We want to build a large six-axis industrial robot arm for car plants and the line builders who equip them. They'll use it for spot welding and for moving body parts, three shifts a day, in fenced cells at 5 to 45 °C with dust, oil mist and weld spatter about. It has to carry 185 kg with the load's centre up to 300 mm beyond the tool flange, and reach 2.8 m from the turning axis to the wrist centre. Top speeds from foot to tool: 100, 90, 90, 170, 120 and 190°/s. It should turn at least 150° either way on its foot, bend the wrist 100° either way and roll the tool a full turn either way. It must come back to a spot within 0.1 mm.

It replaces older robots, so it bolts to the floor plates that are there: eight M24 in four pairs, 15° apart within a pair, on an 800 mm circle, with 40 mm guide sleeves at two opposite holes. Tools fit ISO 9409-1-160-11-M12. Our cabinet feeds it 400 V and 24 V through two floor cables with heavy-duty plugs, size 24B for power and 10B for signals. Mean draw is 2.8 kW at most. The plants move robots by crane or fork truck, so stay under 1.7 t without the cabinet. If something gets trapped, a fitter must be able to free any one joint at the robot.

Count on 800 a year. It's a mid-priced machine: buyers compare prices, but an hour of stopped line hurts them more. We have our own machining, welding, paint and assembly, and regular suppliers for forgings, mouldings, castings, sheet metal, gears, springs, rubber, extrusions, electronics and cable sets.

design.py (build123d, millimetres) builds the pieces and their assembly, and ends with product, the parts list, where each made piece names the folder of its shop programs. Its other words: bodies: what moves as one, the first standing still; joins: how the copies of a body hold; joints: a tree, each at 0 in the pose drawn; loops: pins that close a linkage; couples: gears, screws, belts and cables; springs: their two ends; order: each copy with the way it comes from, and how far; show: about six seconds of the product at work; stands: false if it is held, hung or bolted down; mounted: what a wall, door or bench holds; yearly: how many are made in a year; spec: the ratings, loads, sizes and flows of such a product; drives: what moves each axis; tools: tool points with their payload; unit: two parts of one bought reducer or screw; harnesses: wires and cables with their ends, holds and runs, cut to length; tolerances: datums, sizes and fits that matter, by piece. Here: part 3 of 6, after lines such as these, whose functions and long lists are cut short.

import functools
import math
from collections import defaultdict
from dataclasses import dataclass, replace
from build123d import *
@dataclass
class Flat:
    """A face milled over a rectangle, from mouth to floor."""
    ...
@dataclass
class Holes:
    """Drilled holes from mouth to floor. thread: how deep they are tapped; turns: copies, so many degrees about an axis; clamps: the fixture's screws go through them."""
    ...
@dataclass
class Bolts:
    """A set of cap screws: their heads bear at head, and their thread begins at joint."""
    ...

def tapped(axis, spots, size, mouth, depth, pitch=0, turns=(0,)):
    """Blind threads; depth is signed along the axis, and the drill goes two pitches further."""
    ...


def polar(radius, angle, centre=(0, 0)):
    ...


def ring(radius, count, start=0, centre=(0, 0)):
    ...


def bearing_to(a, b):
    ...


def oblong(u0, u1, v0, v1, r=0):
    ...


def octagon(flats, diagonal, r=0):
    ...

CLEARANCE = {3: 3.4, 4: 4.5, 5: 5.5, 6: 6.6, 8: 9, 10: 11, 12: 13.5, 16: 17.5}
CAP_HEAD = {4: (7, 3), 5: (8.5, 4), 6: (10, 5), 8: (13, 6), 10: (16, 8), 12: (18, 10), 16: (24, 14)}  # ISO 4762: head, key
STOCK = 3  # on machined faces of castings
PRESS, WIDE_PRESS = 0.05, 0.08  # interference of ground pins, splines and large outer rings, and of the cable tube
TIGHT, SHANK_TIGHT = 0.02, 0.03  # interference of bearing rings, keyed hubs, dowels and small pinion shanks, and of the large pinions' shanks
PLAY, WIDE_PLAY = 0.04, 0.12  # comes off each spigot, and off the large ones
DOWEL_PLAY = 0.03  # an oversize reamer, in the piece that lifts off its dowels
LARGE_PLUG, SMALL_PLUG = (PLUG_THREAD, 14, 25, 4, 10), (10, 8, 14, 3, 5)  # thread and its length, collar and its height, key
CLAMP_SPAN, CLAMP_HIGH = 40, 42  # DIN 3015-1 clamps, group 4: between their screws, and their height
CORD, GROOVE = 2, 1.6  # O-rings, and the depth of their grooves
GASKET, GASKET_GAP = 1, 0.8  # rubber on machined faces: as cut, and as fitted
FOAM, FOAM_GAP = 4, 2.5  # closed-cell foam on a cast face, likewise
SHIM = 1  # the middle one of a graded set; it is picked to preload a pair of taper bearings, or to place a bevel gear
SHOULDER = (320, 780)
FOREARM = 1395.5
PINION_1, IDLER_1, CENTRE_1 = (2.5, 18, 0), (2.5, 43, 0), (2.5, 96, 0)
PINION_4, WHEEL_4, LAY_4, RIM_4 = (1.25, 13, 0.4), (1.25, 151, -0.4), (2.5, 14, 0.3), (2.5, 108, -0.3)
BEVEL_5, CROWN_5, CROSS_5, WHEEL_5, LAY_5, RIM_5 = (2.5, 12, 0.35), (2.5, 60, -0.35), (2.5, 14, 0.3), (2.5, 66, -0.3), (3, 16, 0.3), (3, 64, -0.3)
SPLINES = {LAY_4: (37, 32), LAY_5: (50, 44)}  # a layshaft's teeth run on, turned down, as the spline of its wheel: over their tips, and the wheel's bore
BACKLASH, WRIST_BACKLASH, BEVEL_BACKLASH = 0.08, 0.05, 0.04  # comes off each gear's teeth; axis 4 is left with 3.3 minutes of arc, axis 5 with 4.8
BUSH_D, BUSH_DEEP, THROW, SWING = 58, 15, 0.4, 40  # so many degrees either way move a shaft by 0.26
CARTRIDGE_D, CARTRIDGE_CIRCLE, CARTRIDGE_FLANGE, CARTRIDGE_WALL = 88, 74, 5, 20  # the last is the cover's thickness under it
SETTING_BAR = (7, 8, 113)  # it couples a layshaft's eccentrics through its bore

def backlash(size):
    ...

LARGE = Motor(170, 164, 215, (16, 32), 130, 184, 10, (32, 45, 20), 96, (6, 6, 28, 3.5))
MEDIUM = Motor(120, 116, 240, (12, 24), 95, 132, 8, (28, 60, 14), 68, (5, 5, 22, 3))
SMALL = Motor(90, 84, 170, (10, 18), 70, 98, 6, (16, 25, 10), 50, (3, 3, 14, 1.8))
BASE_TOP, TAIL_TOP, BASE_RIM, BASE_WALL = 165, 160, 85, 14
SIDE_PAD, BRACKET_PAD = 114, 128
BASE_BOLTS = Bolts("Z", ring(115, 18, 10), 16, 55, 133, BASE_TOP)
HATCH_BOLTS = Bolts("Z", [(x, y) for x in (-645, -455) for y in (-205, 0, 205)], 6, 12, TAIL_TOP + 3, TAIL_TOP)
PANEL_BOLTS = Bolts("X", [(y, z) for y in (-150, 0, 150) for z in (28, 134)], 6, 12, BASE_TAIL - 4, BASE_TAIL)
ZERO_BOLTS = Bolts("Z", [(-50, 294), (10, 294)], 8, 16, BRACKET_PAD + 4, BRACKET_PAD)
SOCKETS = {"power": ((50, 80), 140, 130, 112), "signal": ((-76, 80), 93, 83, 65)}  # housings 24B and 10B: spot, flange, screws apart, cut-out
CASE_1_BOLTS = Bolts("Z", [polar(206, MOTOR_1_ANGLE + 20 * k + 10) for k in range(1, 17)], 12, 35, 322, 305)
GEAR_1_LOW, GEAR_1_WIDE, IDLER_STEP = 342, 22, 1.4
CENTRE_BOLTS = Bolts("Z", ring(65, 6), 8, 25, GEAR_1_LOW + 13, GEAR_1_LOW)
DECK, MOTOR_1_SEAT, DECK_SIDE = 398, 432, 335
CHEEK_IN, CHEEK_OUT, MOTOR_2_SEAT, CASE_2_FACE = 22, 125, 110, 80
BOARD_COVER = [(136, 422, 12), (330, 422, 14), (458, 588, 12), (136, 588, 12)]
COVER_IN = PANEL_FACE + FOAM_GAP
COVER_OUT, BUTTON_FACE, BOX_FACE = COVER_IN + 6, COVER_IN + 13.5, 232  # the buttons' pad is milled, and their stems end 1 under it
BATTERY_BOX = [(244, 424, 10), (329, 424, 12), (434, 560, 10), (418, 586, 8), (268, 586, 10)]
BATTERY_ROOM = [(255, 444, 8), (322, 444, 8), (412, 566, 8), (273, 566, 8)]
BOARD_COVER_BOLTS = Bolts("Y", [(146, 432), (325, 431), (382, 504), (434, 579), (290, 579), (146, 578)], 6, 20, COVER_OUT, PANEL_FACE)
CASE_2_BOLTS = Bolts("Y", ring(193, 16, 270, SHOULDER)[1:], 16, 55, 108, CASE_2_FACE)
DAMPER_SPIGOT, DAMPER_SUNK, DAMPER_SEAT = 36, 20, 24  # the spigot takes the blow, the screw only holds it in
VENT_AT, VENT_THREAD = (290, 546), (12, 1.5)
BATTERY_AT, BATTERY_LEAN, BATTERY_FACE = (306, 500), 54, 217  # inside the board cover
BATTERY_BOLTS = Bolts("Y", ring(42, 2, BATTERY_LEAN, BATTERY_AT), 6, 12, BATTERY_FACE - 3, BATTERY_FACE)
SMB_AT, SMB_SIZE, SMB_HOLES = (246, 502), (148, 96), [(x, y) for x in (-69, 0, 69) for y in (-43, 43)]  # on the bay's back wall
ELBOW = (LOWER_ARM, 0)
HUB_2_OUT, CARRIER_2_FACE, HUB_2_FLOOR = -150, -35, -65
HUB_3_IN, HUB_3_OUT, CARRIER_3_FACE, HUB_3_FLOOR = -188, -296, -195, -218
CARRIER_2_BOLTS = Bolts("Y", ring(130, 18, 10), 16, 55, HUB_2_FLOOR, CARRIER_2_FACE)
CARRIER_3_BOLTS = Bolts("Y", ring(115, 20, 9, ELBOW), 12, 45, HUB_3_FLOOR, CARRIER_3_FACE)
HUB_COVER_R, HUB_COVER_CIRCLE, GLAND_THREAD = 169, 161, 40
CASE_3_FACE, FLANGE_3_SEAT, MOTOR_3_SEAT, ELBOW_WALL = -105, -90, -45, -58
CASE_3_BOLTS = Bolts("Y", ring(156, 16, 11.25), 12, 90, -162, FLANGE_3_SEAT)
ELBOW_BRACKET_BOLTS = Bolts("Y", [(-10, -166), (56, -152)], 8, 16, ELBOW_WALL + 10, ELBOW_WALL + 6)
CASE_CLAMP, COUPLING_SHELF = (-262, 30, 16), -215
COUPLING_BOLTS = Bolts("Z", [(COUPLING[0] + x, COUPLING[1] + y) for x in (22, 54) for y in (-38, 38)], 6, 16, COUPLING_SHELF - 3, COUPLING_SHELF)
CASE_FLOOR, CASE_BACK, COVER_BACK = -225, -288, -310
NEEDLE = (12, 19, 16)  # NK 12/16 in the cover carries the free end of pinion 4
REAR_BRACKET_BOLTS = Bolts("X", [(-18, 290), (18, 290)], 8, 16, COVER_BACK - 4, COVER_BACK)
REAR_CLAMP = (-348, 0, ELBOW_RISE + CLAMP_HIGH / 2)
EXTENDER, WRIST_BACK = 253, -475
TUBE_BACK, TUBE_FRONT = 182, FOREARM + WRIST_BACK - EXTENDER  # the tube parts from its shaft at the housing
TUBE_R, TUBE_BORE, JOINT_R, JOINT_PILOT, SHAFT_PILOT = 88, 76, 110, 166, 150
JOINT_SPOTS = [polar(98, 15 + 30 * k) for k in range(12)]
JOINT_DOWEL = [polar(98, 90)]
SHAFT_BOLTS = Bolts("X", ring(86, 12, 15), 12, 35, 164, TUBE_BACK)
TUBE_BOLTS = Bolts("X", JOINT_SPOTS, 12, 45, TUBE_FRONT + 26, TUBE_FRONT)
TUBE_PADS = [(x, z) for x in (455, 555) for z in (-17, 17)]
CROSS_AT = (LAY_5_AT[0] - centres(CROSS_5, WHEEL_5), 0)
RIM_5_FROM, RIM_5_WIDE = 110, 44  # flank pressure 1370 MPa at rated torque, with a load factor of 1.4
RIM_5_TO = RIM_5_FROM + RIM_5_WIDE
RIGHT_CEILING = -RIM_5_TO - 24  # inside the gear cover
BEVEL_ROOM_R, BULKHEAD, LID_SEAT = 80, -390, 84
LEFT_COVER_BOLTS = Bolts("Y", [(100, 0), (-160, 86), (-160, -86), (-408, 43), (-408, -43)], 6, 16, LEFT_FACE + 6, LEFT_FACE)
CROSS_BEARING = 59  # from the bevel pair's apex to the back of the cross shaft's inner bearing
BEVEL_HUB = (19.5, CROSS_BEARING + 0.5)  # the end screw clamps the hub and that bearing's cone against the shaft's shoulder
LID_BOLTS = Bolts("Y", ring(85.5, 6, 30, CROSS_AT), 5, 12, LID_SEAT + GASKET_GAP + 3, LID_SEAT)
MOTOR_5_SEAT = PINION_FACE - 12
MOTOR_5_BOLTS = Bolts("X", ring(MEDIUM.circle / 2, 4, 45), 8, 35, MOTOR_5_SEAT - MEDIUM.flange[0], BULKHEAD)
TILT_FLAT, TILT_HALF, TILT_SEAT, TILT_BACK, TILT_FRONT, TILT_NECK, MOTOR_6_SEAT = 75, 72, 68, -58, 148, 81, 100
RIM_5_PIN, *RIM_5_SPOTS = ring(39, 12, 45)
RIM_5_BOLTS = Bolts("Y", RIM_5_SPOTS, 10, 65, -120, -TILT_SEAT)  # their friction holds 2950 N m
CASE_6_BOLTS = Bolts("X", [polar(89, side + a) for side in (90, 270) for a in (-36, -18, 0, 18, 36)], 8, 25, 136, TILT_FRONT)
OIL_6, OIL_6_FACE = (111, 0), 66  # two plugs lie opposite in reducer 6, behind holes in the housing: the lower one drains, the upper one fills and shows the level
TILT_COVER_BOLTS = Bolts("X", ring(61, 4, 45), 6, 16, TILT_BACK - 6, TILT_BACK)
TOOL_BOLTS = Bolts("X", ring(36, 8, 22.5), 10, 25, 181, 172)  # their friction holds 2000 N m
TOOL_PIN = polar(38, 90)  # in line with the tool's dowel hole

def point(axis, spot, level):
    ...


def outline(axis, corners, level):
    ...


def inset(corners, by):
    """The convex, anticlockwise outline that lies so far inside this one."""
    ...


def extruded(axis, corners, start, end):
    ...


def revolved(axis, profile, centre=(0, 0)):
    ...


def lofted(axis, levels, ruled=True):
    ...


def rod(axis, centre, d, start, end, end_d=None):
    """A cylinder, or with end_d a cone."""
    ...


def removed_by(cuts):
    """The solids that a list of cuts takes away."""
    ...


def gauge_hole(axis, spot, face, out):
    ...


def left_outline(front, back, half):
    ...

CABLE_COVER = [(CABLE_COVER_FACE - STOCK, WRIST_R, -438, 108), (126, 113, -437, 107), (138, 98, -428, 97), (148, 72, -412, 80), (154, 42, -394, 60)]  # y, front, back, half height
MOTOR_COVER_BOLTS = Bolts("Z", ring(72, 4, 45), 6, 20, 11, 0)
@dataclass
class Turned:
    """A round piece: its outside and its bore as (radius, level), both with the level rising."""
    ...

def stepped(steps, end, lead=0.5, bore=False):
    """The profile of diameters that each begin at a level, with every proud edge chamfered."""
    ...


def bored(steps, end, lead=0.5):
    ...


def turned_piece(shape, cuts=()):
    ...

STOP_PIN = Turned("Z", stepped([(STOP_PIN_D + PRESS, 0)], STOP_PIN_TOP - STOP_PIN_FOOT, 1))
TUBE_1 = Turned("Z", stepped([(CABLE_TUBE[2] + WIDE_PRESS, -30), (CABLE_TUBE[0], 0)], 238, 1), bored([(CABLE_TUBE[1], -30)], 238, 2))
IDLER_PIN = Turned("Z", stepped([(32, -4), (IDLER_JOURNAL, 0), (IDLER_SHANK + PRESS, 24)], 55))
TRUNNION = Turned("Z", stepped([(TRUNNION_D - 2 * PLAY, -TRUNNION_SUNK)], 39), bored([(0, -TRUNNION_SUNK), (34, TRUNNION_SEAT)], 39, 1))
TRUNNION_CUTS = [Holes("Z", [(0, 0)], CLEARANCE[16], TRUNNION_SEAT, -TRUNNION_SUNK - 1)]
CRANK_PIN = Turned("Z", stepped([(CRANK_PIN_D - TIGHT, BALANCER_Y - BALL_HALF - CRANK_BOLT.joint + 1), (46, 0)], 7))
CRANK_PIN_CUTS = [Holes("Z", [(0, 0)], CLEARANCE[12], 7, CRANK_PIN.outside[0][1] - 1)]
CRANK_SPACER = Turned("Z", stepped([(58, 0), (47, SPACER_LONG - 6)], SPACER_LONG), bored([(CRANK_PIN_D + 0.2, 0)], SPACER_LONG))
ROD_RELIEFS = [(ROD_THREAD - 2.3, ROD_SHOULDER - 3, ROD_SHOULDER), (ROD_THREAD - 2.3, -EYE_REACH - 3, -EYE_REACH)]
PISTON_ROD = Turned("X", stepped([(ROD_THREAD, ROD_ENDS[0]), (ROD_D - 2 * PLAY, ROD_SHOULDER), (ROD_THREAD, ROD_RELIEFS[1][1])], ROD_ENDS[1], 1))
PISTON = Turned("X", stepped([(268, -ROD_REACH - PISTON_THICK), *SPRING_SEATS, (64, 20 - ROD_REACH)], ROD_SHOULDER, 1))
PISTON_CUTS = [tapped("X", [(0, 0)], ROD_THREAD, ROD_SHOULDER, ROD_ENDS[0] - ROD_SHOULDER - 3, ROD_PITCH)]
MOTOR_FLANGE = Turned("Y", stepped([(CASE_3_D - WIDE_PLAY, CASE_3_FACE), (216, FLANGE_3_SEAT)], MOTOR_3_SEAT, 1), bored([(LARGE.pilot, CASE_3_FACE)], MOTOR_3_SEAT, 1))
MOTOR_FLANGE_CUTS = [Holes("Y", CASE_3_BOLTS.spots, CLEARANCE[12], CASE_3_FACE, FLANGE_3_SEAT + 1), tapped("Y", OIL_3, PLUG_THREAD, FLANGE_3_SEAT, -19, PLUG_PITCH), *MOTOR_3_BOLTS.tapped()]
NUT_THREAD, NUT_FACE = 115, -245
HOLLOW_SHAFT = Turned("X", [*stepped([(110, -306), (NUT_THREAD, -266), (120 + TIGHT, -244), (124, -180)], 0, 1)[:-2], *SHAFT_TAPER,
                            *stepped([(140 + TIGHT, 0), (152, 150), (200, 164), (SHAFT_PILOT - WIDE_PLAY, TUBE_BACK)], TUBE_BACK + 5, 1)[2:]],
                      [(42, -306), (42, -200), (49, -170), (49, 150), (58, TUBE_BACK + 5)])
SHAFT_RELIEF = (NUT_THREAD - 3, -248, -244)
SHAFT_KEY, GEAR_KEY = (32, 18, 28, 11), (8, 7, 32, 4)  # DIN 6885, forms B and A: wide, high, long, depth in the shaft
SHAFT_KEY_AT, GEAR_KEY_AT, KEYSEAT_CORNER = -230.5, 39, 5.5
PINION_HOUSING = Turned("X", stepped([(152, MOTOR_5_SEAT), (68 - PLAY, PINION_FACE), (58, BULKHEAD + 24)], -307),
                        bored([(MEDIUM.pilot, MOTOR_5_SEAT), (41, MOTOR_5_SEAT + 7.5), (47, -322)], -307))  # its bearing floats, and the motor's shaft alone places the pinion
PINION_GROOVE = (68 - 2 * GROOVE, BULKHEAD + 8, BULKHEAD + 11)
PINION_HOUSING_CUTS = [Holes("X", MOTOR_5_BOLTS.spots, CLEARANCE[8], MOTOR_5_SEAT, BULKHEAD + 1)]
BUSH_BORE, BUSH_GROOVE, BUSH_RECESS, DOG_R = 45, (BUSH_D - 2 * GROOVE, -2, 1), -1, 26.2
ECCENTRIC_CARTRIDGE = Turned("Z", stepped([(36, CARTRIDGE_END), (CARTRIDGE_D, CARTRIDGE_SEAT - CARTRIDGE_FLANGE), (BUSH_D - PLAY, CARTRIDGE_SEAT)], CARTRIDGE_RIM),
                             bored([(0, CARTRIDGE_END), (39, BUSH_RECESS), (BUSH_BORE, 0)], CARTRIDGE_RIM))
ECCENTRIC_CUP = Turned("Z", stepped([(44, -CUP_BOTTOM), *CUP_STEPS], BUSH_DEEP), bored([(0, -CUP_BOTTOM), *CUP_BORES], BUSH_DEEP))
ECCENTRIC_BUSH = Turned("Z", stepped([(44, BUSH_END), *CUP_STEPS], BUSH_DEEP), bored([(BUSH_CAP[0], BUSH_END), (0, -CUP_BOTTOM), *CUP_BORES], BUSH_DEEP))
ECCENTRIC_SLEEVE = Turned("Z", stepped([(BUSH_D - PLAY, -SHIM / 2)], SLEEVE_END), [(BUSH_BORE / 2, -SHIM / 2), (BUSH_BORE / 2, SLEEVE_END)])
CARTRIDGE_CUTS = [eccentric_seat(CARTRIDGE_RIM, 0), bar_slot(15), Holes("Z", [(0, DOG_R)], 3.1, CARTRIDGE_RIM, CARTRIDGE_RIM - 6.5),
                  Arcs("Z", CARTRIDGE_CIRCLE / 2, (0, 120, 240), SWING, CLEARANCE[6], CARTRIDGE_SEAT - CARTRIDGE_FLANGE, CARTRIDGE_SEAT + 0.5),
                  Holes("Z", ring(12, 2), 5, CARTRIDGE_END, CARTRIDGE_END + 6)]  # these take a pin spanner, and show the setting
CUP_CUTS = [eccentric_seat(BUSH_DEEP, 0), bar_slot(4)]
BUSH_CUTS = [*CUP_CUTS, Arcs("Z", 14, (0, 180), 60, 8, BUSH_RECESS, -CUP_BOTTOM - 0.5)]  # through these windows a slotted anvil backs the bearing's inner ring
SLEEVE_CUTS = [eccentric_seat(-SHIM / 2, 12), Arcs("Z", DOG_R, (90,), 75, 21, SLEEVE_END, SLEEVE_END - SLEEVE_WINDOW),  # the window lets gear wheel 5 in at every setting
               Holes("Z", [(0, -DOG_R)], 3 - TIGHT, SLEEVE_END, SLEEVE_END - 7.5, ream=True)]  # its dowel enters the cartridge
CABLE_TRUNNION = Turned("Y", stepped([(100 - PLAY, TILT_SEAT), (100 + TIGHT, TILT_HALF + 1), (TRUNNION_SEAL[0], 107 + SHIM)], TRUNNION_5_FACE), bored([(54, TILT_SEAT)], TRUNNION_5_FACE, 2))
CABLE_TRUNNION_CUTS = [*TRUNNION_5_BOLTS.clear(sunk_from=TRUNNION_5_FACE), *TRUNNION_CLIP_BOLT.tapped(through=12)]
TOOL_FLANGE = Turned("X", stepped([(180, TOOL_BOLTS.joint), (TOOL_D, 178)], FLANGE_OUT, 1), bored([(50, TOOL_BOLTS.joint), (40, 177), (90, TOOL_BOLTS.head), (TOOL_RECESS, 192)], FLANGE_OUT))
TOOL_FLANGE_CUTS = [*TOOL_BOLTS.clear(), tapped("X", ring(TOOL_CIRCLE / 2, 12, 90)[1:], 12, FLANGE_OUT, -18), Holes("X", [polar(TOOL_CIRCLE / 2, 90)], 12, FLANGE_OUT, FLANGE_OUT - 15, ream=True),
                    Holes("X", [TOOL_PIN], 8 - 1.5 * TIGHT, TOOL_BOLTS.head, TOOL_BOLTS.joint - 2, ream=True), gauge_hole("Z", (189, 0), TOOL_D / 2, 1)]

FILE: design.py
FOREARM_TUBE = Turned("X", [(108, TUBE_BACK), (108, 222, 30), (TUBE_R + 2, 262, 120), (TUBE_R, TUBE_FRONT - 62, 25), (JOINT_R, TUBE_FRONT - 36, 6), (JOINT_R, TUBE_FRONT)],
                      [(SHAFT_PILOT / 2 + 1, TUBE_BACK), (SHAFT_PILOT / 2, TUBE_BACK + 1), (SHAFT_PILOT / 2, TUBE_BACK + 6), (72, TUBE_BACK + 6), (72, 215, 20), (TUBE_BORE + 2, 240, 20),
                       (TUBE_BORE, TUBE_FRONT - 6), (JOINT_PILOT / 2, TUBE_FRONT - 6), (JOINT_PILOT / 2, TUBE_FRONT - 1), (JOINT_PILOT / 2 + 1, TUBE_FRONT)])
FOREARM_CUTS = [*SHAFT_BOLTS.tapped(), *TUBE_BOLTS.tapped(), Holes("X", JOINT_DOWEL, 8 - TIGHT, TUBE_FRONT, TUBE_FRONT - 13, ream=True), *[tapped("Y", TUBE_PADS, 8, s * 92, -s * 10) for s in (-1, 1)],
                gauge_hole("Y", (200, 0), -108, -1)]
EXTENDER_TUBE = Turned("X", [*stepped([(JOINT_PILOT - WIDE_PLAY, -5)], 1)[:2], ((JOINT_PILOT - WIDE_PLAY) / 2, 0), (JOINT_R, 0), (JOINT_R, 38, 6), (86, 42, 8), (86, EXTENDER - 42, 8), (JOINT_R, EXTENDER - 38, 6), (JOINT_R, EXTENDER),
                             ((JOINT_PILOT - WIDE_PLAY) / 2, EXTENDER), *stepped([(JOINT_PILOT - WIDE_PLAY, 0)], EXTENDER + 5)[2:]], [(TUBE_BORE, -5), (TUBE_BORE, EXTENDER + 5)])
EXTENDER_CUTS = [*Bolts("X", JOINT_SPOTS, 12, 45, 26, 0).clear(), *Bolts("X", JOINT_SPOTS, 12, 45, EXTENDER - 26, EXTENDER).clear(),
                 Holes("X", JOINT_DOWEL, 8 + DOWEL_PLAY, 0, 13, ream=True), Holes("X", JOINT_DOWEL, 8 + DOWEL_PLAY, EXTENDER, EXTENDER - 13, ream=True)]


def make_stop_pin():
    return turned_piece(STOP_PIN)


def make_cable_tube():
    return turned_piece(TUBE_1)


def make_idler_pin():
    return turned_piece(IDLER_PIN)


def make_balancer_trunnion():
    return turned_piece(TRUNNION, TRUNNION_CUTS)


def make_crank_pin():
    return turned_piece(CRANK_PIN, CRANK_PIN_CUTS)


def make_crank_spacer():
    return turned_piece(CRANK_SPACER)


def relief(d, start, end, axis="X"):
    """The groove in which a thread runs out, or an O-ring lies."""
    return revolved(axis, oblong(d / 2, d / 2 + 2, start, end))


def make_piston_rod():
    with BuildPart() as piston_rod:
        add(PISTON_ROD.solid())
        add([relief(*groove) for groove in ROD_RELIEFS], mode=Mode.SUBTRACT)
    return piston_rod.part


def make_spring_plate():
    return turned_piece(PISTON, PISTON_CUTS)


def make_motor_flange():
    return turned_piece(MOTOR_FLANGE, MOTOR_FLANGE_CUTS)


def make_hollow_shaft():
    wide, high, long, deep = SHAFT_KEY
    with BuildPart() as shaft:
        add(HOLLOW_SHAFT.solid())
        add([relief(*SHAFT_RELIEF), *removed_by(SHAFT_BOLTS.clear())], mode=Mode.SUBTRACT)
        for side in (-1, 1):
            with BuildSketch(Plane.XZ.offset(side * (60 - deep))):
                with Locations((SHAFT_KEY_AT, 0)):
                    RectangleRounded(long + 2 * KEYSEAT_CORNER, wide, KEYSEAT_CORNER)
            extrude(amount=side * high, mode=Mode.SUBTRACT)
    return shaft.part


def make_pinion_housing():
    with BuildPart() as housing:
        add(PINION_HOUSING.solid())
        add([relief(*PINION_GROOVE), *removed_by(PINION_HOUSING_CUTS)], mode=Mode.SUBTRACT)
    return housing.part


def sealed_eccentric(shape, cuts):
    with BuildPart() as eccentric:
        add(shape.solid())
        add([relief(*BUSH_GROOVE, "Z"), *removed_by(cuts)], mode=Mode.SUBTRACT)
    return eccentric.part


def make_eccentric_cartridge():
    return sealed_eccentric(ECCENTRIC_CARTRIDGE, CARTRIDGE_CUTS)


def make_eccentric_cup():
    return sealed_eccentric(ECCENTRIC_CUP, CUP_CUTS)


def make_eccentric_bush():
    return sealed_eccentric(ECCENTRIC_BUSH, BUSH_CUTS)


def make_eccentric_sleeve():
    return turned_piece(ECCENTRIC_SLEEVE, SLEEVE_CUTS)


def make_setting_bar():
    with BuildPart() as bar:
        with BuildSketch():
            Rectangle(*SETTING_BAR[:2])
        extrude(amount=SETTING_BAR[2])
    return bar.part


def make_protection_tube():
    d, wall = LINER
    with BuildPart() as tube:
        with BuildSketch(Plane.YZ.offset(LINER_ENDS[0])):
            Circle(d / 2)
            Circle(d / 2 - wall, mode=Mode.SUBTRACT)
        extrude(amount=LINER_ENDS[1] - LINER_ENDS[0])
    return tube.part


def make_cable_trunnion():
    return turned_piece(CABLE_TRUNNION, CABLE_TRUNNION_CUTS)


def make_tool_flange():
    return turned_piece(TOOL_FLANGE, TOOL_FLANGE_CUTS)


@functools.cache
def forearm_tube_body():
    with BuildPart() as tube:
        add(FOREARM_TUBE.solid())
        add([lofted("Y", [(s * 78, oblong(x - 26, x + 26, -38, 38, 20)), (s * 92, oblong(x - 13, x + 13, -30, 30, 12))]) for x, _ in TUBE_PADS[::2] for s in (-1, 1)])
    return tube.part


def make_forearm_tube():
    with BuildPart() as tube:
        add(forearm_tube_body())
        add(removed_by(FOREARM_CUTS), mode=Mode.SUBTRACT)
    return tube.part


@functools.cache
def arm_extender_body():
    with BuildPart() as extender:
        add(EXTENDER_TUBE.solid())
        rib = extruded("X", [(80, -13), (101, -9, 4), (101, 9, 4), (80, 13)], 30, EXTENDER - 30)
        add([rib, rib.rotate(Axis.X, 180)])
        pocket = extruded("X", [(87, -11.5, 10.5), (115, -12), (115, 12), (87, 11.5, 10.5)], 26, EXTENDER - 26)
        add([pocket.rotate(Axis.X, bearing_to((0, 0), spot)) for spot in JOINT_SPOTS], mode=Mode.SUBTRACT)
    return extender.part


def make_arm_extender():
    with BuildPart() as extender:
        add(arm_extender_body())
        add(removed_by(EXTENDER_CUTS), mode=Mode.SUBTRACT)
    return extender.part


# ---------------------------------------------------------------- spur gears
@dataclass
class Gear:
    """Its size, the blank about Z and the span of the teeth; two keyways (key, bore), a keyseat (key, shaft, level) toward +X, or the teeth that its bore is splined for."""
    size: tuple
    blank: Turned
    span: tuple
    keyway: tuple = None
    keyseat: tuple = None
    spline: tuple = None
    cuts: tuple = ()


def tip(size):
    return size[0] * (size[1] + 2 + 2 * size[2])


def flank_angle(module, teeth, shift, radius, thinned):
    """Half the angle that a 20 degree involute tooth covers at this radius."""
    pressure = math.radians(20)
    lean = math.acos(min(1, module * teeth / 2 * math.cos(pressure) / radius))
    return math.degrees((math.pi / 2 + 2 * shift * math.tan(pressure) - thinned / module) / teeth + math.tan(pressure) - pressure - math.tan(lean) + lean)


def tooth_outline(module, teeth, shift, level):
    root, top = module * (teeth / 2 + shift - 1.25), module * (teeth / 2 + shift + 1.05)
    foot, steps = max(root, module * teeth / 2 * math.cos(math.radians(20))), 4 if teeth < 20 else 2
    flank = [(r, flank_angle(module, teeth, shift, r, backlash((module, teeth, shift)))) for r in (foot + (top - foot) * n / steps for n in range(steps + 1))]
    lines = []
    for k in range(teeth):
        middle = 360 * k / teeth
        rise, fall = ([point("Z", polar(r, middle + s * a), level) for r, a in flank] for s in (-1, 1))
        first, last, following = (point("Z", polar(root, middle + a), level) for a in (-flank[0][1], flank[0][1], 360 / teeth - flank[0][1]))
        lines += [Edge.make_three_point_arc(*side[n:n + 3]) for side in (rise, fall) for n in range(0, steps, 2)]
        lines += [Edge.make_line(rise[-1], fall[-1]), Edge.make_line(last, following)]
        if foot > root:
            lines += [Edge.make_line(first, rise[0]), Edge.make_line(fall[0], last)]
    return Wire(lines)


def spline_broach(size):
    """The corners of the broach for a bore that fits these teeth without play."""
    top, bore = (d / 2 for d in SPLINES[size])
    flank = [(r, flank_angle(*size, r, backlash(size) - TIGHT)) for r in (bore - 0.15, bore + 0.9, top - 0.9, top)]
    corners = [(r, -angle) for r, angle in flank] + [(top, 0)] + flank[::-1]
    return [polar(r, 360 * k / size[1] + angle) for k in range(size[1]) for r, angle in corners]


def key_in(key, shaft, level):
    """A DIN 6885 A key as it lies in a shaft about Z, toward +X."""
    wide, high, long, deep = key
    with BuildPart() as part:
        with BuildSketch(Plane.YZ.offset(shaft / 2 - deep)):
            with Locations((0, level)):
                SlotOverall(long, wide, rotation=90)
        extrude(amount=high)
    return part.part


def gear_piece(gear):
    low, high = gear.span
    gaps = Face(Wire.make_circle(tip(gear.size) / 2 + 2, Plane.XY.offset(low)), [tooth_outline(*gear.size, low)])
    with BuildPart() as piece:
        add(gear.blank.solid())
        if gear.cuts:
            add(removed_by(gear.cuts), mode=Mode.SUBTRACT)
        if gear.keyway:
            Box(2 * keyway_top(*gear.keyway), gear.keyway[0][0], 4 * high, mode=Mode.SUBTRACT)
        if gear.spline:
            add(extruded("Z", spline_broach(gear.spline), low - 30, high + 30), mode=Mode.SUBTRACT)
        if gear.keyseat:
            add(key_in(*gear.keyseat), mode=Mode.SUBTRACT)
        extrude(gaps, high - low, dir=(0, 0, 1), mode=Mode.SUBTRACT)
    return piece.part


def keyway_top(key, bore):
    return bore / 2 + key[1] - key[3] + 0.3


def splined_wheel(size, spline):
    return Gear(size, Turned("Z", stepped([(SPLINES[spline][0] + 16, 0), (tip(size), 2)], 20), bored([(SPLINES[spline][1], 0)], 20)), (2, 20), spline=spline)


def layshaft(size, wide):
    return Gear(size, Turned("Z", stepped([(25 + TIGHT, -15), (30, 0), (tip(size), 2), (SPLINES[size][0] + PRESS, 2 + wide), (30, 23 + wide), (25 + TIGHT, 25 + wide)], 40 + wide)), (2, 23 + wide),
                cuts=[Holes("Z", [(0, 0)], 12, -15, 41 + wide)])  # the setting bar passes through


PINION_1_NECK = MOTOR_1_SEAT - LARGE.shaft[1] - GEAR_1_LOW
GEARS = {
    "Pinion 1": Gear(PINION_1, Turned("Z", stepped([(tip(PINION_1), 0), (32, GEAR_1_WIDE), (LARGE.shank, PINION_1_NECK)], 78)), (0, GEAR_1_WIDE),
                     keyseat=(LARGE.key, LARGE.shaft[2], PINION_1_NECK + LARGE.key_at)),
    "Idler gear": Gear(IDLER_1, Turned("Z", stepped([(tip(IDLER_1), 0), (62, GEAR_1_WIDE)], 24.5), bored([(52 - TIGHT / 2, 0), (46, GEAR_1_WIDE)], 24.5)), (0, GEAR_1_WIDE)),  # it hangs on its bearing by the lip
    "Centre gear": Gear(CENTRE_1, Turned("Z", stepped([(tip(CENTRE_1), 0)], GEAR_1_WIDE), bored([(110, 0), (148, 13)], GEAR_1_WIDE)), (0, GEAR_1_WIDE), cuts=Bolts("Z", CENTRE_BOLTS.spots, 8, 25, 13, 0).clear()),
    "Pinion 4": Gear(PINION_4, Turned("Z", stepped([(MEDIUM.shank, -28), (tip(PINION_4), 0), (NEEDLE[0], 21)], 38.5, 0.8)), (0, 21), keyseat=(MEDIUM.key, MEDIUM.shaft[2], -MEDIUM.key_at)),
    "Gear wheel 4": splined_wheel(WHEEL_4, LAY_4),
    "Layshaft 4": layshaft(LAY_4, 38),
    "Tube gear": Gear(RIM_4, Turned("Z", stepped([(158, 0), (tip(RIM_4), 12)], 48), bored([(120, 0), (230, 29)], 48)), (12, 48), keyway=(SHAFT_KEY, 120)),
    "Cross shaft": Gear(CROSS_5, Turned("Z", stepped([(24 + TIGHT, BEVEL_HUB[0] + 1.5), (25 + TIGHT, BEVEL_HUB[1] + 0.5), (30, CROSS_BEARING + 15), (tip(CROSS_5), RIM_5_TO + 2), (30, RIM_5_TO + 22), (25 + TIGHT, -RIGHT_CEILING)], 15 - RIGHT_CEILING)),
                        (RIM_5_TO + 2, RIM_5_TO + 22), keyseat=(GEAR_KEY, 24, GEAR_KEY_AT), cuts=[tapped("Z", [(0, 0)], 8, BEVEL_HUB[0] + 1.5, 17)]),
    "Gear wheel 5": splined_wheel(WHEEL_5, LAY_5),
    "Layshaft 5": layshaft(LAY_5, RIM_5_WIDE + 2),
    "Tilt gear": Gear(RIM_5, Turned("Z", stepped([(100 - PLAY, TILT_SEAT), (100 + TIGHT, TILT_HALF + 1), (118, 107 + SHIM), (tip(RIM_5), RIM_5_FROM)], RIM_5_TO), bored([(0, TILT_SEAT), (100, -RIM_5_BOLTS.head)], RIM_5_TO)),
                      (RIM_5_FROM, RIM_5_TO), cuts=[*Bolts("Z", RIM_5_BOLTS.spots, 10, 65, -RIM_5_BOLTS.head, TILT_SEAT).clear(), Holes("Z", [RIM_5_PIN], 12 + DOWEL_PLAY, TILT_SEAT, 2 - RIM_5_BOLTS.head, ream=True)]),
}


def make_pinion_1():
    return gear_piece(GEARS["Pinion 1"])


def make_idler_gear():
    return gear_piece(GEARS["Idler gear"])


def make_centre_gear():
    return gear_piece(GEARS["Centre gear"])


def make_pinion_4():
    return gear_piece(GEARS["Pinion 4"])


def make_gear_wheel_4():
    return gear_piece(GEARS["Gear wheel 4"])


def make_layshaft_4():
    return gear_piece(GEARS["Layshaft 4"])


def make_tube_gear():
    return gear_piece(GEARS["Tube gear"])


def make_cross_shaft():
    return gear_piece(GEARS["Cross shaft"])


def make_gear_wheel_5():
    return gear_piece(GEARS["Gear wheel 5"])


def make_layshaft_5():
    return gear_piece(GEARS["Layshaft 5"])


def make_tilt_gear():
    return gear_piece(GEARS["Tilt gear"])


# ---------------------------------------------------------------- sheet metal and gaskets
BEND_K = 0.38


@dataclass
class Sheet:
    """A blank: thickness, outline (or a radius), cut holes (spot, diameter), windows, threads, and square bends (from, to, up or down) that fold what lies left of the line, at a radius of one thickness."""
    thick: float
    edge: object
    holes: list
    windows: tuple = ()
    threads: tuple = ()
    bends: tuple = ()
    base: tuple = None  # a spot that stays flat, if the first hole doesn't

    def flat(self):
        edge = outline("Z", self.edge, 0) if isinstance(self.edge, list) else Wire.make_circle(self.edge)
        return Face(edge, [Wire.make_circle(d / 2, Plane((*spot, 0))) for spot, d in self.holes] + [outline("Z", window, 0) for window in self.windows])


def allowance(thick):
    return math.pi / 2 * thick * (1 + BEND_K)


def bend_line(outer, thick):
    """Where the bend line lies for a flange whose outer face is at outer, on the low side of the blank."""
    return outer + 2 * thick - allowance(thick) / 2


def on_flange(outer, thick, high):
    """Where a spot lies in the blank that stands so high on that flange, from the outside of the bend."""
    return bend_line(outer, thick) - allowance(thick) / 2 - (high - 2 * thick)


def sheet_piece(sheet):
    t, half = sheet.thick, allowance(sheet.thick) / 2
    blank = Solid.extrude(sheet.flat(), (0, 0, t))
    for spot, size in sheet.threads:
        blank -= rod("Z", spot, size, -1, t + 1)
    with BuildPart() as piece:
        add(blank)
        for start, end, up in sheet.bends:
            line = Plane((*start, 0), Vector(end) - Vector(start), (0, 0, 1)).location
            local = line.inverse() * blank
            zone = (local & extruded("Z", oblong(-999, 999, -half, half), -1, t + 1)).bounding_box()
            hinge = Axis((0, -half, 2 * t if up > 0 else -t), (up, 0, 0))
            flange = (local & extruded("Z", oblong(-999, 999, half, 999), -1, t + 1)).translate((0, -2 * half, 0)).rotate(hinge, 90)
            corner = Solid.revolve(Face(outline("Y", oblong(zone.min.X, zone.max.X, 0, t), -half)), 90, hinge)
            add(line * extruded("Z", oblong(-999, 999, -half, 999), -1, t + 1), mode=Mode.SUBTRACT)
            add([line * corner, line * flange])
    return piece.part


def arch(r):
    return [(r, 0.1), (r, r, r - 0.3), (-r, r, r - 0.3), (-r, 0.1)]


def holes_for(bolts, centre=(0, 0)):
    return [((u - centre[0], v - centre[1]), CLEARANCE[bolts.size]) for u, v in bolts.spots]


BRAKE_AT, BRAKE_LEAN, BRAKE_SIZE, BRAKE_HOLES = (192, 505), 14, (44, 104), [(x, y) for x in (-17, 17) for y in (-47, 47)]
BUTTONS = [(x, y) for y in (22, 0, -22) for x in (-9, 9)]
STANDOFF, BOARD_THICK = 12, 1.6
SMB_PLUGS = {"J1": (19, -39), "J2": (19, 39), "J3": (-19, -39), "J4": (-19, 39), "J5": (-48, -39), "J6": (-48, 39), "J7": (47, -39), "J8": (67, -12), "J9": (47, 41)}
CONTROL_PINS = ["RELEASE", "BUTTONS", "GND", "+24V", "GND", "GND", "RS485_B", "RS485_A"]
BRAKE_PINS = ["BRAKE1", "BRAKE3", "BRAKE5", "BUTTONS", "RELEASE", "GND", "BRAKE6", "BRAKE4", "BRAKE2"]


def signal_pins(axis):
    """Resolver, thermistor and brake of one motor, and the screen's drain wire."""
    return ["EXCITE", "GND", f"SIN{axis}", f"NSIN{axis}", f"COS{axis}", f"NCOS{axis}", f"PTC{axis}", f"PTC{axis + 1}" if axis < 6 else "GND", f"BRAKE{axis}", "GND", "GND"]


def on_brake_panel(spot):
    return polar(math.hypot(*spot), bearing_to((0, 0), spot) + BRAKE_LEAN, BRAKE_AT)


BRAKE_STANDOFFS = [on_brake_panel(spot) for spot in BRAKE_HOLES]
GUARD, GUARD_HOLES = oblong(-23, 23, -70, 70, 22), [(0, -58), (0, 58)]
GUARD_BOLTS = Bolts("Y", [on_brake_panel(spot) for spot in GUARD_HOLES], 4, 10, BUTTON_FACE + GASKET_GAP + 3, BUTTON_FACE)
SOCKET_ROWS = 32
SOCKET_BOLTS = Bolts("X", [(y + a * screws / 2, z + b * SOCKET_ROWS / 2) for (y, z), _, screws, _ in SOCKETS.values() for a in (-1, 1) for b in (-1, 1)], 4, 10, PANEL_BOLTS.head - 5, PANEL_BOLTS.head)
MOTOR_5_BACK = MOTOR_5_SEAT - MEDIUM.length
TIE_BOLTS = Bolts("X", [(y, -44) for y in (-18, 0, 18)], 5, 12, MOTOR_5_BACK - 4, MOTOR_5_BACK)
TIE_REACH, TIE_LEVEL = 140, -CLAMP_HIGH / 2  # its clamp holds the wrist's cables on axis 4
LINER, LINER_RINGS = (75, 2.3), (-160, 135)  # between their two clamps they lie in a smooth tube: its outside and wall, and where its rings sit
LINER_ENDS = (COVER_BACK + 2, FOREARM + MOTOR_5_BACK - TIE_REACH - 20)
LIP = ((-5, 329), (120, 293))
LIP_WAY = bearing_to(*LIP) + 90
ZERO_FOOT, ELBOW_SHELF, REAR_SHELF = bend_line(BRACKET_PAD, 4), bend_line(COUPLING_SHELF, 4), bend_line(REAR_CLAMP[2], 4)
ZERO_FACE = 316
CABLE_ROOM_EDGE = [(90, 11, 4), (105, 11, 2), (92, 100, 90), (-145, 100, 2), (-150, 76, 6), (-170, 76, 6), (-175, 100, 2), (-361, 100, 60), (-398, 72, 10)]
SHEETS = {
    "Base hatch": Sheet(3, oblong(-657, -443, -217, 217, 14), holes_for(HATCH_BOLTS)),
    "Connector plate": Sheet(4, oblong(-162, 162, 16, 146, 10), holes_for(PANEL_BOLTS), [oblong(y - long / 2, y + long / 2, z - 17.5, z + 17.5, 3) for (y, z), _, _, long in SOCKETS.values()],
                             [(spot, 4) for spot in SOCKET_BOLTS.spots]),
    "Board gasket": Sheet(FOAM, BOARD_COVER, [(spot, 9) for spot in BOARD_COVER_BOLTS.spots], [inset(BOARD_COVER, 19)], base=(230, 431)),
    "Button membrane": Sheet(GASKET, GUARD, [(spot, CLEARANCE[4]) for spot in GUARD_HOLES]),
    "Button guard": Sheet(3, GUARD, [(spot, 14) for spot in BUTTONS] + [(spot, CLEARANCE[4]) for spot in GUARD_HOLES]),
    "Hub cover": Sheet(3, arch(HUB_COVER_R) + arch(GLAND_THREAD / 2 + 0.2)[::-1], [(spot, CLEARANCE[6]) for spot in ring(HUB_COVER_CIRCLE, 6, 30)[:3]], base=(0, 90)),
    "Bevel lid": Sheet(3, 91.5, holes_for(LID_BOLTS, CROSS_AT)),
    "Zero bracket": Sheet(4, [(-72, 96, 6), (34, 96, 6), (34, 152, 60), (86, 268, 10), (*polar(-14, LIP_WAY, LIP[1]), 3), (*polar(26, LIP_WAY, LIP[1]), 4), (*polar(26, LIP_WAY, LIP[0]), 4), (*polar(-130, LIP_WAY, LIP[0]), 200), (-72, 146, 20)],
                          [((x, on_flange(BRACKET_PAD, 4, ZERO_FACE - y)), CLEARANCE[8]) for x, y in ZERO_BOLTS.spots], bends=[((34, ZERO_FOOT), (-72, ZERO_FOOT), 1), (*LIP, -1)], base=(0, 200)),
    "Elbow bracket": Sheet(4, [(-8, -362, 8), (208, -362, 8), (208, -192, 8), (70, -138, 8), (-24, -150, 8), (-24, -245, 30)],
                           holes_for(ELBOW_BRACKET_BOLTS) + [((x, on_flange(COUPLING_SHELF, 4, y - ELBOW_BRACKET_BOLTS.joint)), CLEARANCE[6]) for x, y in COUPLING_BOLTS.spots],
                           bends=[((208, ELBOW_SHELF), (-24, ELBOW_SHELF), -1)]),
    "Clamp bracket": Sheet(4, oblong(-34, 34, 172, 304, 8), holes_for(REAR_BRACKET_BOLTS) + [((s * CLAMP_SPAN / 2, on_flange(REAR_CLAMP[2], 4, COVER_BACK - REAR_CLAMP[0])), CLEARANCE[6]) for s in (-1, 1)],
                           bends=[((34, REAR_SHELF), (-34, REAR_SHELF), -1)]),
    "Cable cover gasket": Sheet(GASKET, left_outline(*CABLE_COVER[0][1:]), holes_for(LEFT_COVER_BOLTS), [CABLE_ROOM_EDGE + [(x, -z, r) for x, z, r in CABLE_ROOM_EDGE[::-1]]], base=(-80, 104)),
    "Tilt gasket": Sheet(GASKET, 70, [*holes_for(TILT_COVER_BOLTS), ((0, 0), 104)], base=(61, 0)),
    "Lid gasket": Sheet(GASKET, 91.5, [*holes_for(LID_BOLTS, CROSS_AT), ((0, 0), 2 * BEVEL_ROOM_R - 2)], base=(85, 0)),
    "Tie bracket": Sheet(4, oblong(-32, 32, on_flange(-TIE_LEVEL, 4, TIE_REACH + 16), 54, 10),
                         [((y, -z), CLEARANCE[5]) for y, z in TIE_BOLTS.spots] + [((s * CLAMP_SPAN / 2, on_flange(-TIE_LEVEL, 4, TIE_REACH)), CLEARANCE[6]) for s in (-1, 1)],
                         bends=[((32, bend_line(-TIE_LEVEL, 4)), (-32, bend_line(-TIE_LEVEL, 4)), 1)]),
    "Tube ring": Sheet(10, 50.5, [((0, 0), LINER[0] - 1)], base=(44, 0)),  # squeezed by 15% between the protection tube and the shaft's cored bore
    "Cartridge shim": Sheet(SHIM, CARTRIDGE_D / 2, [*((spot, CLEARANCE[6]) for spot in ring(CARTRIDGE_CIRCLE / 2, 3)), ((0, 0), BUSH_D + 1.5)], base=(-CARTRIDGE_CIRCLE / 2, 0)),
    "Pinion shim": Sheet(SHIM, 76, [*holes_for(MOTOR_5_BOLTS), ((0, 0), 70)], base=(55, 0)),
}


def make_base_hatch():
    return sheet_piece(SHEETS["Base hatch"])


def make_connector_plate():
    return sheet_piece(SHEETS["Connector plate"])


def make_board_gasket():
    return sheet_piece(SHEETS["Board gasket"])


def make_button_membrane():
    return sheet_piece(SHEETS["Button membrane"])


def make_button_guard():
    return sheet_piece(SHEETS["Button guard"])


def make_hub_cover():
    return sheet_piece(SHEETS["Hub cover"])


def make_bevel_lid():
    return sheet_piece(SHEETS["Bevel lid"])


def make_zero_bracket():
    return sheet_piece(SHEETS["Zero bracket"])


def make_elbow_bracket():
    return sheet_piece(SHEETS["Elbow bracket"])


def make_clamp_bracket():
    return sheet_piece(SHEETS["Clamp bracket"])


def make_tie_bracket():
    return sheet_piece(SHEETS["Tie bracket"])


def make_tube_ring():
    return sheet_piece(SHEETS["Tube ring"])


def make_cartridge_shim():
    return sheet_piece(SHEETS["Cartridge shim"])


def make_pinion_shim():
    return sheet_piece(SHEETS["Pinion shim"])


def make_cable_cover_gasket():
    return sheet_piece(SHEETS["Cable cover gasket"])


def make_tilt_gasket():
    return sheet_piece(SHEETS["Tilt gasket"])


def make_lid_gasket():
    return sheet_piece(SHEETS["Lid gasket"])


# ---------------------------------------------------------------- board cover
BOARD_COVER_CUTS = [
    Flat("Y", (132, 418), (452, 592), COVER_IN - STOCK, COVER_IN),
    Flat("Y", (BRAKE_AT[0] - 46, BRAKE_AT[1] - 75), (BRAKE_AT[0] + 40, BRAKE_AT[1] + 75), BUTTON_FACE + STOCK, BUTTON_FACE),
    tapped("Y", BRAKE_STANDOFFS, 3, COVER_IN, 7),
    *BATTERY_BOLTS.tapped(),
    *BOARD_COVER_BOLTS.clear(),
    Holes("Y", [on_brake_panel(spot) for spot in BUTTONS], 12, BUTTON_FACE, COVER_IN - STOCK),
    *GUARD_BOLTS.tapped(),
    tapped("Y", [VENT_AT], VENT_THREAD[0], BOX_FACE, -10, VENT_THREAD[1]),
]


@functools.cache
def board_cover_casting():
    with BuildPart() as room:
        add(lofted("Y", [(COVER_IN - 2 * STOCK, BATTERY_ROOM), (BOX_FACE - 6, inset(BATTERY_ROOM, 1))]))
        add([rod("Y", spot, 18, BATTERY_FACE, BOX_FACE, 20) for spot in BATTERY_BOLTS.spots], mode=Mode.SUBTRACT)
    oval = [(*on_brake_panel(corner[:2]), corner[2]) for corner in GUARD]
    with BuildPart() as cover:
        add(lofted("Y", [(COVER_IN - STOCK, BOARD_COVER), (COVER_OUT, inset(BOARD_COVER, 0.4))]))
        add(lofted("Y", [(COVER_IN, BATTERY_BOX), (BOX_FACE - 4, inset(BATTERY_BOX, 1.5)), (BOX_FACE, inset(BATTERY_BOX, 5))]))
        add(lofted("Y", [(COVER_IN, inset(oval, -4)), (BUTTON_FACE + STOCK, inset(oval, -2))]))
        add([room.part, *(rod("Y", spot, 17, COVER_OUT, BOX_FACE, 18) for spot in BOARD_COVER_BOLTS.spots)], mode=Mode.SUBTRACT)
    return cover.part


def make_board_cover():
    with BuildPart() as cover:
        add(board_cover_casting())
        add(removed_by(BOARD_COVER_CUTS), mode=Mode.SUBTRACT)
    return cover.part


# ---------------------------------------------------------------- circuit boards
def bare_board(size, holes):
    with BuildPart() as board:
        with BuildSketch():
            Rectangle(*size)
            with Locations(*holes):
                Circle(1.6, mode=Mode.SUBTRACT)
        extrude(amount=BOARD_THICK)
    return board.part


def make_measurement_board():
    return bare_board(SMB_SIZE, SMB_HOLES)


def make_brake_board():
    return bare_board(BRAKE_SIZE, BRAKE_HOLES)


# ---------------------------------------------------------------- bought: servo motors (flange face at z = 0, shaft toward -z
MOTOR_PILOT = 7
LARGE_SOCKETS = {"power": (LARGE.flats / 2 + 6, -15, 194), "signal": (LARGE.flats / 2 + 6, 17, 194)}
MEDIUM_SOCKETS = {"power": (-20, -14, MEDIUM.length + 4), "signal": (20, -14, MEDIUM.length + 4)}
SMALL_SOCKETS = {"power": (SMALL.flats / 2, 0, 92), "signal": (SMALL.flats / 2, 0, 107)}

MOTOR_THREADS = {LARGE: [tapped("Z", MOTOR_COVER_BOLTS.spots, 6, LARGE.length, -12)], MEDIUM: [tapped("Z", [(y, -z) for y, z in TIE_BOLTS.spots], 5, MEDIUM.length, -12)], SMALL: []}


def motor_room(motor):
    """The radius inside the case, and where stator, brake and resolver begin and the last ends."""
    return motor.diagonal / 2 - 8, motor.flange[0] + 10, motor.length - 82, motor.length - 46, motor.length - 24


def make_motor_case(motor):
    r, stator, brake, resolver, end = motor_room(motor)
    half, pilot, shaft = motor.flats / 2, (motor.pilot - PLAY) / 2, motor.shaft[0] / 2 + 0.02
    with BuildPart() as case:
        add(extruded("Z", oblong(-half, half, -half, half, motor.flange[1]), 0, motor.flange[0]))
        add(extruded("Z", octagon(motor.flats - 2, motor.diagonal - 2, 8), 1, resolver))
        add(extruded("Z", octagon(motor.flats, motor.diagonal, motor.flats / 6), resolver - 8, motor.length))
        add(revolved("Z", [(0, -MOTOR_PILOT), (pilot - 0.5, -MOTOR_PILOT), (pilot, -6.5), (pilot, -5.4), (pilot - GROOVE, -5.4), (pilot - GROOVE, -2.6), (pilot, -2.6), (pilot, 1), (0, 1)]))
        if motor is LARGE:
            add(extruded("X", oblong(-31, 31, 177, 211, 6), half - 1, half + 6))
        if motor is MEDIUM:
            add([rod("Z", at, 26, motor.length - 1, at[2]) for at in MEDIUM_SOCKETS.values()])
        add(revolved("Z", [(0, -8), (shaft, -8), (shaft, stator - 8), (r, stator - 8), (r, resolver), (27, resolver), (27, end + 2), (0, end + 2)]), mode=Mode.SUBTRACT)
        add(removed_by([Holes("Z", ring(motor.circle / 2, 4, 45), CLEARANCE[motor.screw], motor.flange[0], -1), *MOTOR_THREADS[motor]]), mode=Mode.SUBTRACT)
    return case.part


def make_motor_stator(motor):
    r, low, high, _, _ = motor_room(motor)
    gap = motor.gap / 2 + 0.5
    return revolved("Z", [(gap, low + 8), (gap + 2, low + 8), (gap + 2, low - 4, 1), (r - 2, low - 4, 1), (r - 2, low + 8), (r, low + 8), (r, high - 14), (r - 2, high - 14), (r - 2, high - 3, 1), (gap + 2, high - 3, 1), (gap + 2, high - 14), (gap, high - 14)])


def make_motor_rotor(motor):
    _, low, high, _, end = motor_room(motor)
    d, long, bore = motor.shaft
    floor = -long + 1.75 * bore + 5
    with BuildPart() as rotor:
        add(Turned("Z", stepped([(d, -long), (d + 8, low - 7.9), (motor.gap - 1, low + 8), (d, high - 14)], end), bored([(bore, -long), (0, floor)], end)).solid())
        add(extruded("Z", oblong(0, keyway_top(motor.key, bore), -motor.key[0] / 2, motor.key[0] / 2), -long, floor - 2), mode=Mode.SUBTRACT)
    return rotor.part


def make_motor_brake(motor):
    r, _, low, high, _ = motor_room(motor)
    return Turned("Z", stepped([(2 * r - 10, low), (2 * r - 24, low + 5), (2 * r, low + 10)], high), bored([(motor.shaft[0] + 0.2, low)], high)).solid()


def make_motor_resolver(motor):
    _, _, _, low, high = motor_room(motor)
    return Turned("Z", stepped([(54, low + 3)], high), bored([(motor.shaft[0] + 0.8, low + 3)], high)).solid()


def make_o_ring(bore):
    with BuildPart() as o_ring:
        Torus((bore + CORD) / 2, CORD / 2)
    return o_ring.part


# ---------------------------------------------------------------- bought: cycloidal reducers, each about its own axis
def about_axis(cuts, centre):
    return [Holes(c.axis, [(u - centre[0], v - centre[1]) for u, v in c.spots], c.d, c.mouth, c.floor, c.thread, flat=c.flat) for c in cuts]


def face_groove(number, face, into):
    """The corners of the groove for a reducer's O-ring, from the outside in."""
    r = (FACE_RINGS[number] + CORD) / 2
    return [(r + 1.4, face), (r + 1.4, face + into * GROOVE), (r - 1.4, face + into * GROOVE), (r - 1.4, face)]


FACE_RINGS = {1: 140, 2: 355, 3: 290}  # each lies between the oil and the screw holes
MOTOR_6_BOLTS = Bolts("X", ring(SMALL.circle / 2, 4, 45), 6, 20, MOTOR_6_SEAT - SMALL.flange[0], MOTOR_6_SEAT)
OIL_6_PORTS = [cut for s in (-1, 1) for cut in (Holes("Z", [OIL_6], SMALL_PLUG[2] + 1, s * 71, s * OIL_6_FACE, flat=True), tapped("Z", [OIL_6], SMALL_PLUG[0], s * OIL_6_FACE, -s * 10, 1), Holes("Z", [OIL_6], 6, s * 60, s * 33))]
REDUCERS = {  # axis, profile, holes
    "Reducer 1 case": ("Z", [(135.1, 256), (165, 256), (182, 274), (182, 280), (189.94, 280), (189.94, 305), (222, 305), (222, 322), (194, 322), (194, 335), (135.1, 335), (135.1, 325.1), (146.1, 325.1), (146.1, 274.9), (135.1, 274.9)],
                       CASE_1_BOLTS.clear()),
    "Reducer 1 carrier": ("Z", [(51, BASE_TOP), *face_groove(1, BASE_TOP, 1)[::-1], (134, BASE_TOP), (134.94, BASE_TOP + 1), (134.94, 275), (146, 275), (146, 325), (135, 325), (135, 335), (75.1, 335), (75.1, 300.1), (80.1, 300.1), (80.1, 285.9), (51, 285.9)], BASE_BOLTS.tapped()),
    "Reducer 1 input": ("Z", [(52, 286), (80, 286), (80, 300), (75, 300), (75, GEAR_1_LOW), (54.98, GEAR_1_LOW), (54.98, 347), (52, 347)], CENTRE_BOLTS.tapped()),
    "Reducer 2 case": ("Y", [(155.1, -24), (176, -24), (178, 24), (209.94, 24), (209.94, 79), (209, CASE_2_FACE), *face_groove(2, CASE_2_FACE, -1), (172, CASE_2_FACE), (172, 72), (155.1, 72),
                             (155.1, 60.1), (166.1, 60.1), (166.1, -10.1), (155.1, -10.1)], about_axis(CASE_2_BOLTS.tapped(), SHOULDER)),
    "Reducer 2 carrier": ("Y", [(0, CARRIER_2_FACE), (154, CARRIER_2_FACE), (154.94, -34), (154.94, -10), (166, -10), (166, 60), (155, 60), (155, 72), (21, 72), (21, 2), (0, 2)], CARRIER_2_BOLTS.tapped()),
    "Reducer 3 case": ("Y", [(135.1, -180), (169.94, -180), (169.94, -106), (169, CASE_3_FACE), *face_groove(3, CASE_3_FACE, -1), (143, CASE_3_FACE), (143, -112), (135.1, -112),
                             (135.1, -119.9), (142.1, -119.9), (142.1, -170.1), (135.1, -170.1)], CASE_3_BOLTS.clear(sunk_from=-180)),
    "Reducer 3 carrier": ("Y", [(0, CARRIER_3_FACE), (134, CARRIER_3_FACE), (134.94, -194), (134.94, -170), (142, -170), (142, -120), (135, -120), (135, -112), (21, -112), (21, -153), (0, -153)], about_axis(CARRIER_3_BOLTS.tapped(), ELBOW)),
    "Reducer 6 case": ("X", [(35, MOTOR_6_SEAT), (69, MOTOR_6_SEAT), (69.98, 101), (69.98, TILT_FRONT), (98, TILT_FRONT), (98, 168, 2), (56.1, 168), (56.1, 160.1), (62.1, 160.1), (62.1, 125.9), (56.1, 125.9), (56.1, 117), (35, 117)],
                       [*CASE_6_BOLTS.tapped(), *MOTOR_6_BOLTS.tapped(), *OIL_6_PORTS]),
    "Reducer 6 carrier": ("X", [(0, 157), (11, 157), (11, 119), (56, 119), (56, 126), (62, 126), (62, 160), (56, 160), (56, 172), (24.98, 172), (24.98, 175.5), (24.5, 176), (0, 176)],
                          [*TOOL_BOLTS.tapped(), Holes("X", [TOOL_PIN], 8, TOOL_BOLTS.joint, TOOL_BOLTS.joint - 14)]),
}


def make_reducer_part(name):
    axis, profile, holes = REDUCERS[name]
    with BuildPart() as part:
        add(revolved(axis, profile))
        add(removed_by(holes), mode=Mode.SUBTRACT)
    return part.part


def make_reducer_input(motor):
    """The input pinion that comes with a reducer; its keyed shank is pressed into the motor's shaft."""
    _, long, bore = motor.shaft
    with BuildPart() as pinion:
        add(Turned("Z", stepped([(2 * bore, -long - 3 * bore), (1.5 * bore, -long - 1.5 * bore), (motor.shank, -long)], -long + 1.75 * bore)).solid())
        add(key_in(motor.key, bore, motor.key_at - long), mode=Mode.SUBTRACT)
    return pinion.part


# ---------------------------------------------------------------- bought: lapped bevel pair (apex at the origin)
BEVEL_WIDE = 20


def bevel_gear(size, mate, back):
    module, teeth, shift = size
    pitch = Vector(module * teeth / 2, 0, module * mate[1] / 2)
    outward, small = Vector(pitch.Z, 0, -pitch.X).normalized(), 1 - BEVEL_WIDE / pitch.length
    virtual = teeth * pitch.length / pitch.Z
    flank = []
    for high in (-1.6, -1, -0.5, 0, 0.5, 1):
        r = module * (virtual / 2 + shift + high)
        along, across = polar(r, flank_angle(module, virtual, shift, r, BEVEL_BACKLASH))
        flank.append((along - module * virtual / 2, across))
    heel = [pitch + outward * v + Vector(0, s * u, 0) for s in (1, -1) for v, u in flank[::s]]
    tooth = Solid.make_loft([Wire.make_polygon(heel), Wire.make_polygon([p * small for p in heel])], True)
    root = pitch + outward * (module * (shift - 1.25))
    with BuildPart() as gear:
        add(revolved("Z", [*((root.X * k, root.Z * k) for k in (small - 0.005, 1.005)), *back]))
        add([tooth.rotate(Axis.Z, 360 * k / teeth) for k in range(teeth)])
    return gear.part


def make_bevel_pinion():
    shank, end = MEDIUM.shank / 2, CROSS_AT[0] - MOTOR_5_SEAT - MEDIUM.shaft[1]
    with BuildPart() as pinion:
        add(bevel_gear(BEVEL_5, CROWN_5, [(12.5, 80), (15, 80), (15, 88), (12.5, 88), (12.5, end), (shank, end), (shank, end + 28), (0, end + 28), (0, 55.7)]))
        add(key_in(MEDIUM.key, MEDIUM.shaft[2], end + MEDIUM.key_at), mode=Mode.SUBTRACT)
    return pinion.part


def make_bevel_wheel():
    with BuildPart() as wheel:
        add(bevel_gear(CROWN_5, BEVEL_5, [(73, 32), (26, 32), (18, 44), (18, BEVEL_HUB[1] - 1.5), (16.5, BEVEL_HUB[1]), (12.5, BEVEL_HUB[1]), (12, BEVEL_HUB[1] - 0.5), (12, BEVEL_HUB[0]), (52, BEVEL_HUB[0])]))
        add(extruded("Z", oblong(0, keyway_top(GEAR_KEY, 24), -4, 4), 0, 60), mode=Mode.SUBTRACT)
    return wheel.part


# ---------------------------------------------------------------- bought: standard parts
def make_screw(size, length):
    head, key = CAP_HEAD[size]
    with BuildPart() as screw:
        add(revolved("Z", [(0, -length), (size / 2 - 0.6, -length), (size / 2, 0.6 - length), (size / 2, 0), (head / 2, 0), (head / 2, 0.9 * size), (0.45 * head, size), (0, size)]))
        with BuildSketch(Plane.XY.offset(size)):
            RegularPolygon(key / 2, 6, major_radius=False)
        extrude(amount=-0.55 * size, mode=Mode.SUBTRACT)
    return screw.part


def make_board_screw():
    return revolved("Z", [(0, -6), (1.5, -6), (1.5, 0), (2.8, 0), (2.8, 1.1), (1.6, 2.4), (0, 2.4)])


def make_standoff():
    with BuildPart() as standoff:
        with BuildSketch():
            RegularPolygon(2.75, 6, major_radius=False)
        extrude(amount=STANDOFF)
        add(rod("Z", (0, 0), 3, -6, 0))
        add(rod("Z", (0, 0), 3, STANDOFF - 7, STANDOFF), mode=Mode.SUBTRACT)
    return standoff.part


def make_dowel(d, length):
    return Turned("Z", stepped([(d, 0)], length, d / 10)).solid()


def make_diamond_pin(d, length):
    """A dowel whose upper half is relieved, so that it locates along Y and lets its hole stray by 0.15 along X."""
    with BuildPart() as pin:
        add(Turned("Z", stepped([(d + TIGHT, 0), (d - 0.05, length / 2)], length, d / 10)).solid())
        add([extruded("Z", [(s * 0.12 * d, -d / 2), (s * d, -d / 2), (s * d, d / 2), (s * 0.12 * d, d / 2), (s * 0.4 * d, 0)], length / 2, length) for s in (-1, 1)], mode=Mode.SUBTRACT)
    return pin.part


def make_washer(bore, d, thick):
    return revolved("Z", oblong(bore / 2, d / 2, 0, thick))


def make_gear_key():
    return key_in(*GEARS["Cross shaft"].keyseat)


def make_motor_key(motor):
    return key_in(motor.key, motor.shaft[2], motor.key_at - motor.shaft[1])


def make_shaft_key():
    wide, high, long, _ = SHAFT_KEY
    return extruded("X", oblong(-wide / 2, wide / 2, -long / 2, long / 2), 0, high)


def make_bearing_outer(bore, d, wide, taper):
    """A taper bearing's outer ring has its back on z = 0."""
    h = (d - bore) / 2
    return revolved("Z", [(d / 2 - 0.36 * h, 0), (d / 2, 0, 0.6), (d / 2, 0.8 * wide), (d / 2 - 0.16 * h, 0.8 * wide)] if taper else
                    [(d / 2 - 0.3 * h, 0), (d / 2, 0, 0.6), (d / 2, wide, 0.6), (d / 2 - 0.3 * h, wide), (d / 2 - 0.3 * h, 0.75 * wide), (d / 2 - 0.2 * h, wide / 2), (d / 2 - 0.3 * h, 0.25 * wide)])


def make_bearing_inner(bore, d, wide, taper):
    """The inner ring with its rollers or balls and their cage."""
    h, r = (d - bore) / 2, d / 2 - 0.03
    return revolved("Z", [(bore / 2, 0.5), (bore / 2 + 0.25 * h, 0.5), (r - 0.335 * h, 0.1 * wide), (r - 0.16 * h, 0.8 * wide), (bore / 2 + 0.45 * h, 0.88 * wide), (bore / 2 + 0.45 * h, wide), (bore / 2, wide, 0.6)] if taper else
                    [(bore / 2, 0, 0.6), (bore / 2 + 0.3 * h, 0), (r - 0.3 * h, 0.25 * wide), (r - 0.2 * h, wide / 2), (r - 0.3 * h, 0.75 * wide), (bore / 2 + 0.3 * h, wide), (bore / 2, wide, 0.6)])


def make_needle_bearing():
    bore, d, wide = NEEDLE
    return Turned("Z", stepped([(d, 0)], wide, 0.3), bored([(bore + 0.03, 0)], wide)).solid()


def make_shaft_seal(bore, d, wide):
    """DIN 3760: the air side lies on z = 0, and the lip is a little smaller than its shaft."""
    r, h = bore / 2, (d - bore) / 2
    return revolved("Z", [(r + a * h, b * wide) for a, b in [(0.93, 0), (1.003, 0.1), (1.003, 0.9), (0.93, 1), (0.72, 1), (0.72, 0.28), (0.36, 0.28), (0.38, 0.95), (0.24, 0.95), (-0.02, 0.72), (0.2, 0.28), (0.22, 0)]])


def make_lock_nut():
    with BuildPart() as nut:
        add(Turned("Z", [(68.5, 0), (75, 4), (75, 19)], bored([(NUT_THREAD, 0)], 19, 1)).solid())
        with PolarLocations(75, 4):
            Box(10, 12, 40, mode=Mode.SUBTRACT)
    return nut.part


def make_oil_plug(size, long, collar, high, key):
    with BuildPart() as plug:
        add(Turned("Z", stepped([(size, -long), (collar, 0)], high)).solid())
        with BuildSketch(Plane.XY.offset(high)):
            RegularPolygon(key / 2, 6, major_radius=False)
        extrude(amount=-0.75 * key, mode=Mode.SUBTRACT)
    return plug.part


def make_damper():
    spigot = (DAMPER_SPIGOT - PLAY) / 2
    return revolved("Z", [(8.5, 0.5 - DAMPER_SUNK), (spigot - 1, 0.5 - DAMPER_SUNK), (spigot, 1.5 - DAMPER_SUNK), (spigot, 0), (25, 0, 2), (25, 41, 5), (13, 41), (13, DAMPER_SEAT), (8.5, DAMPER_SEAT)])
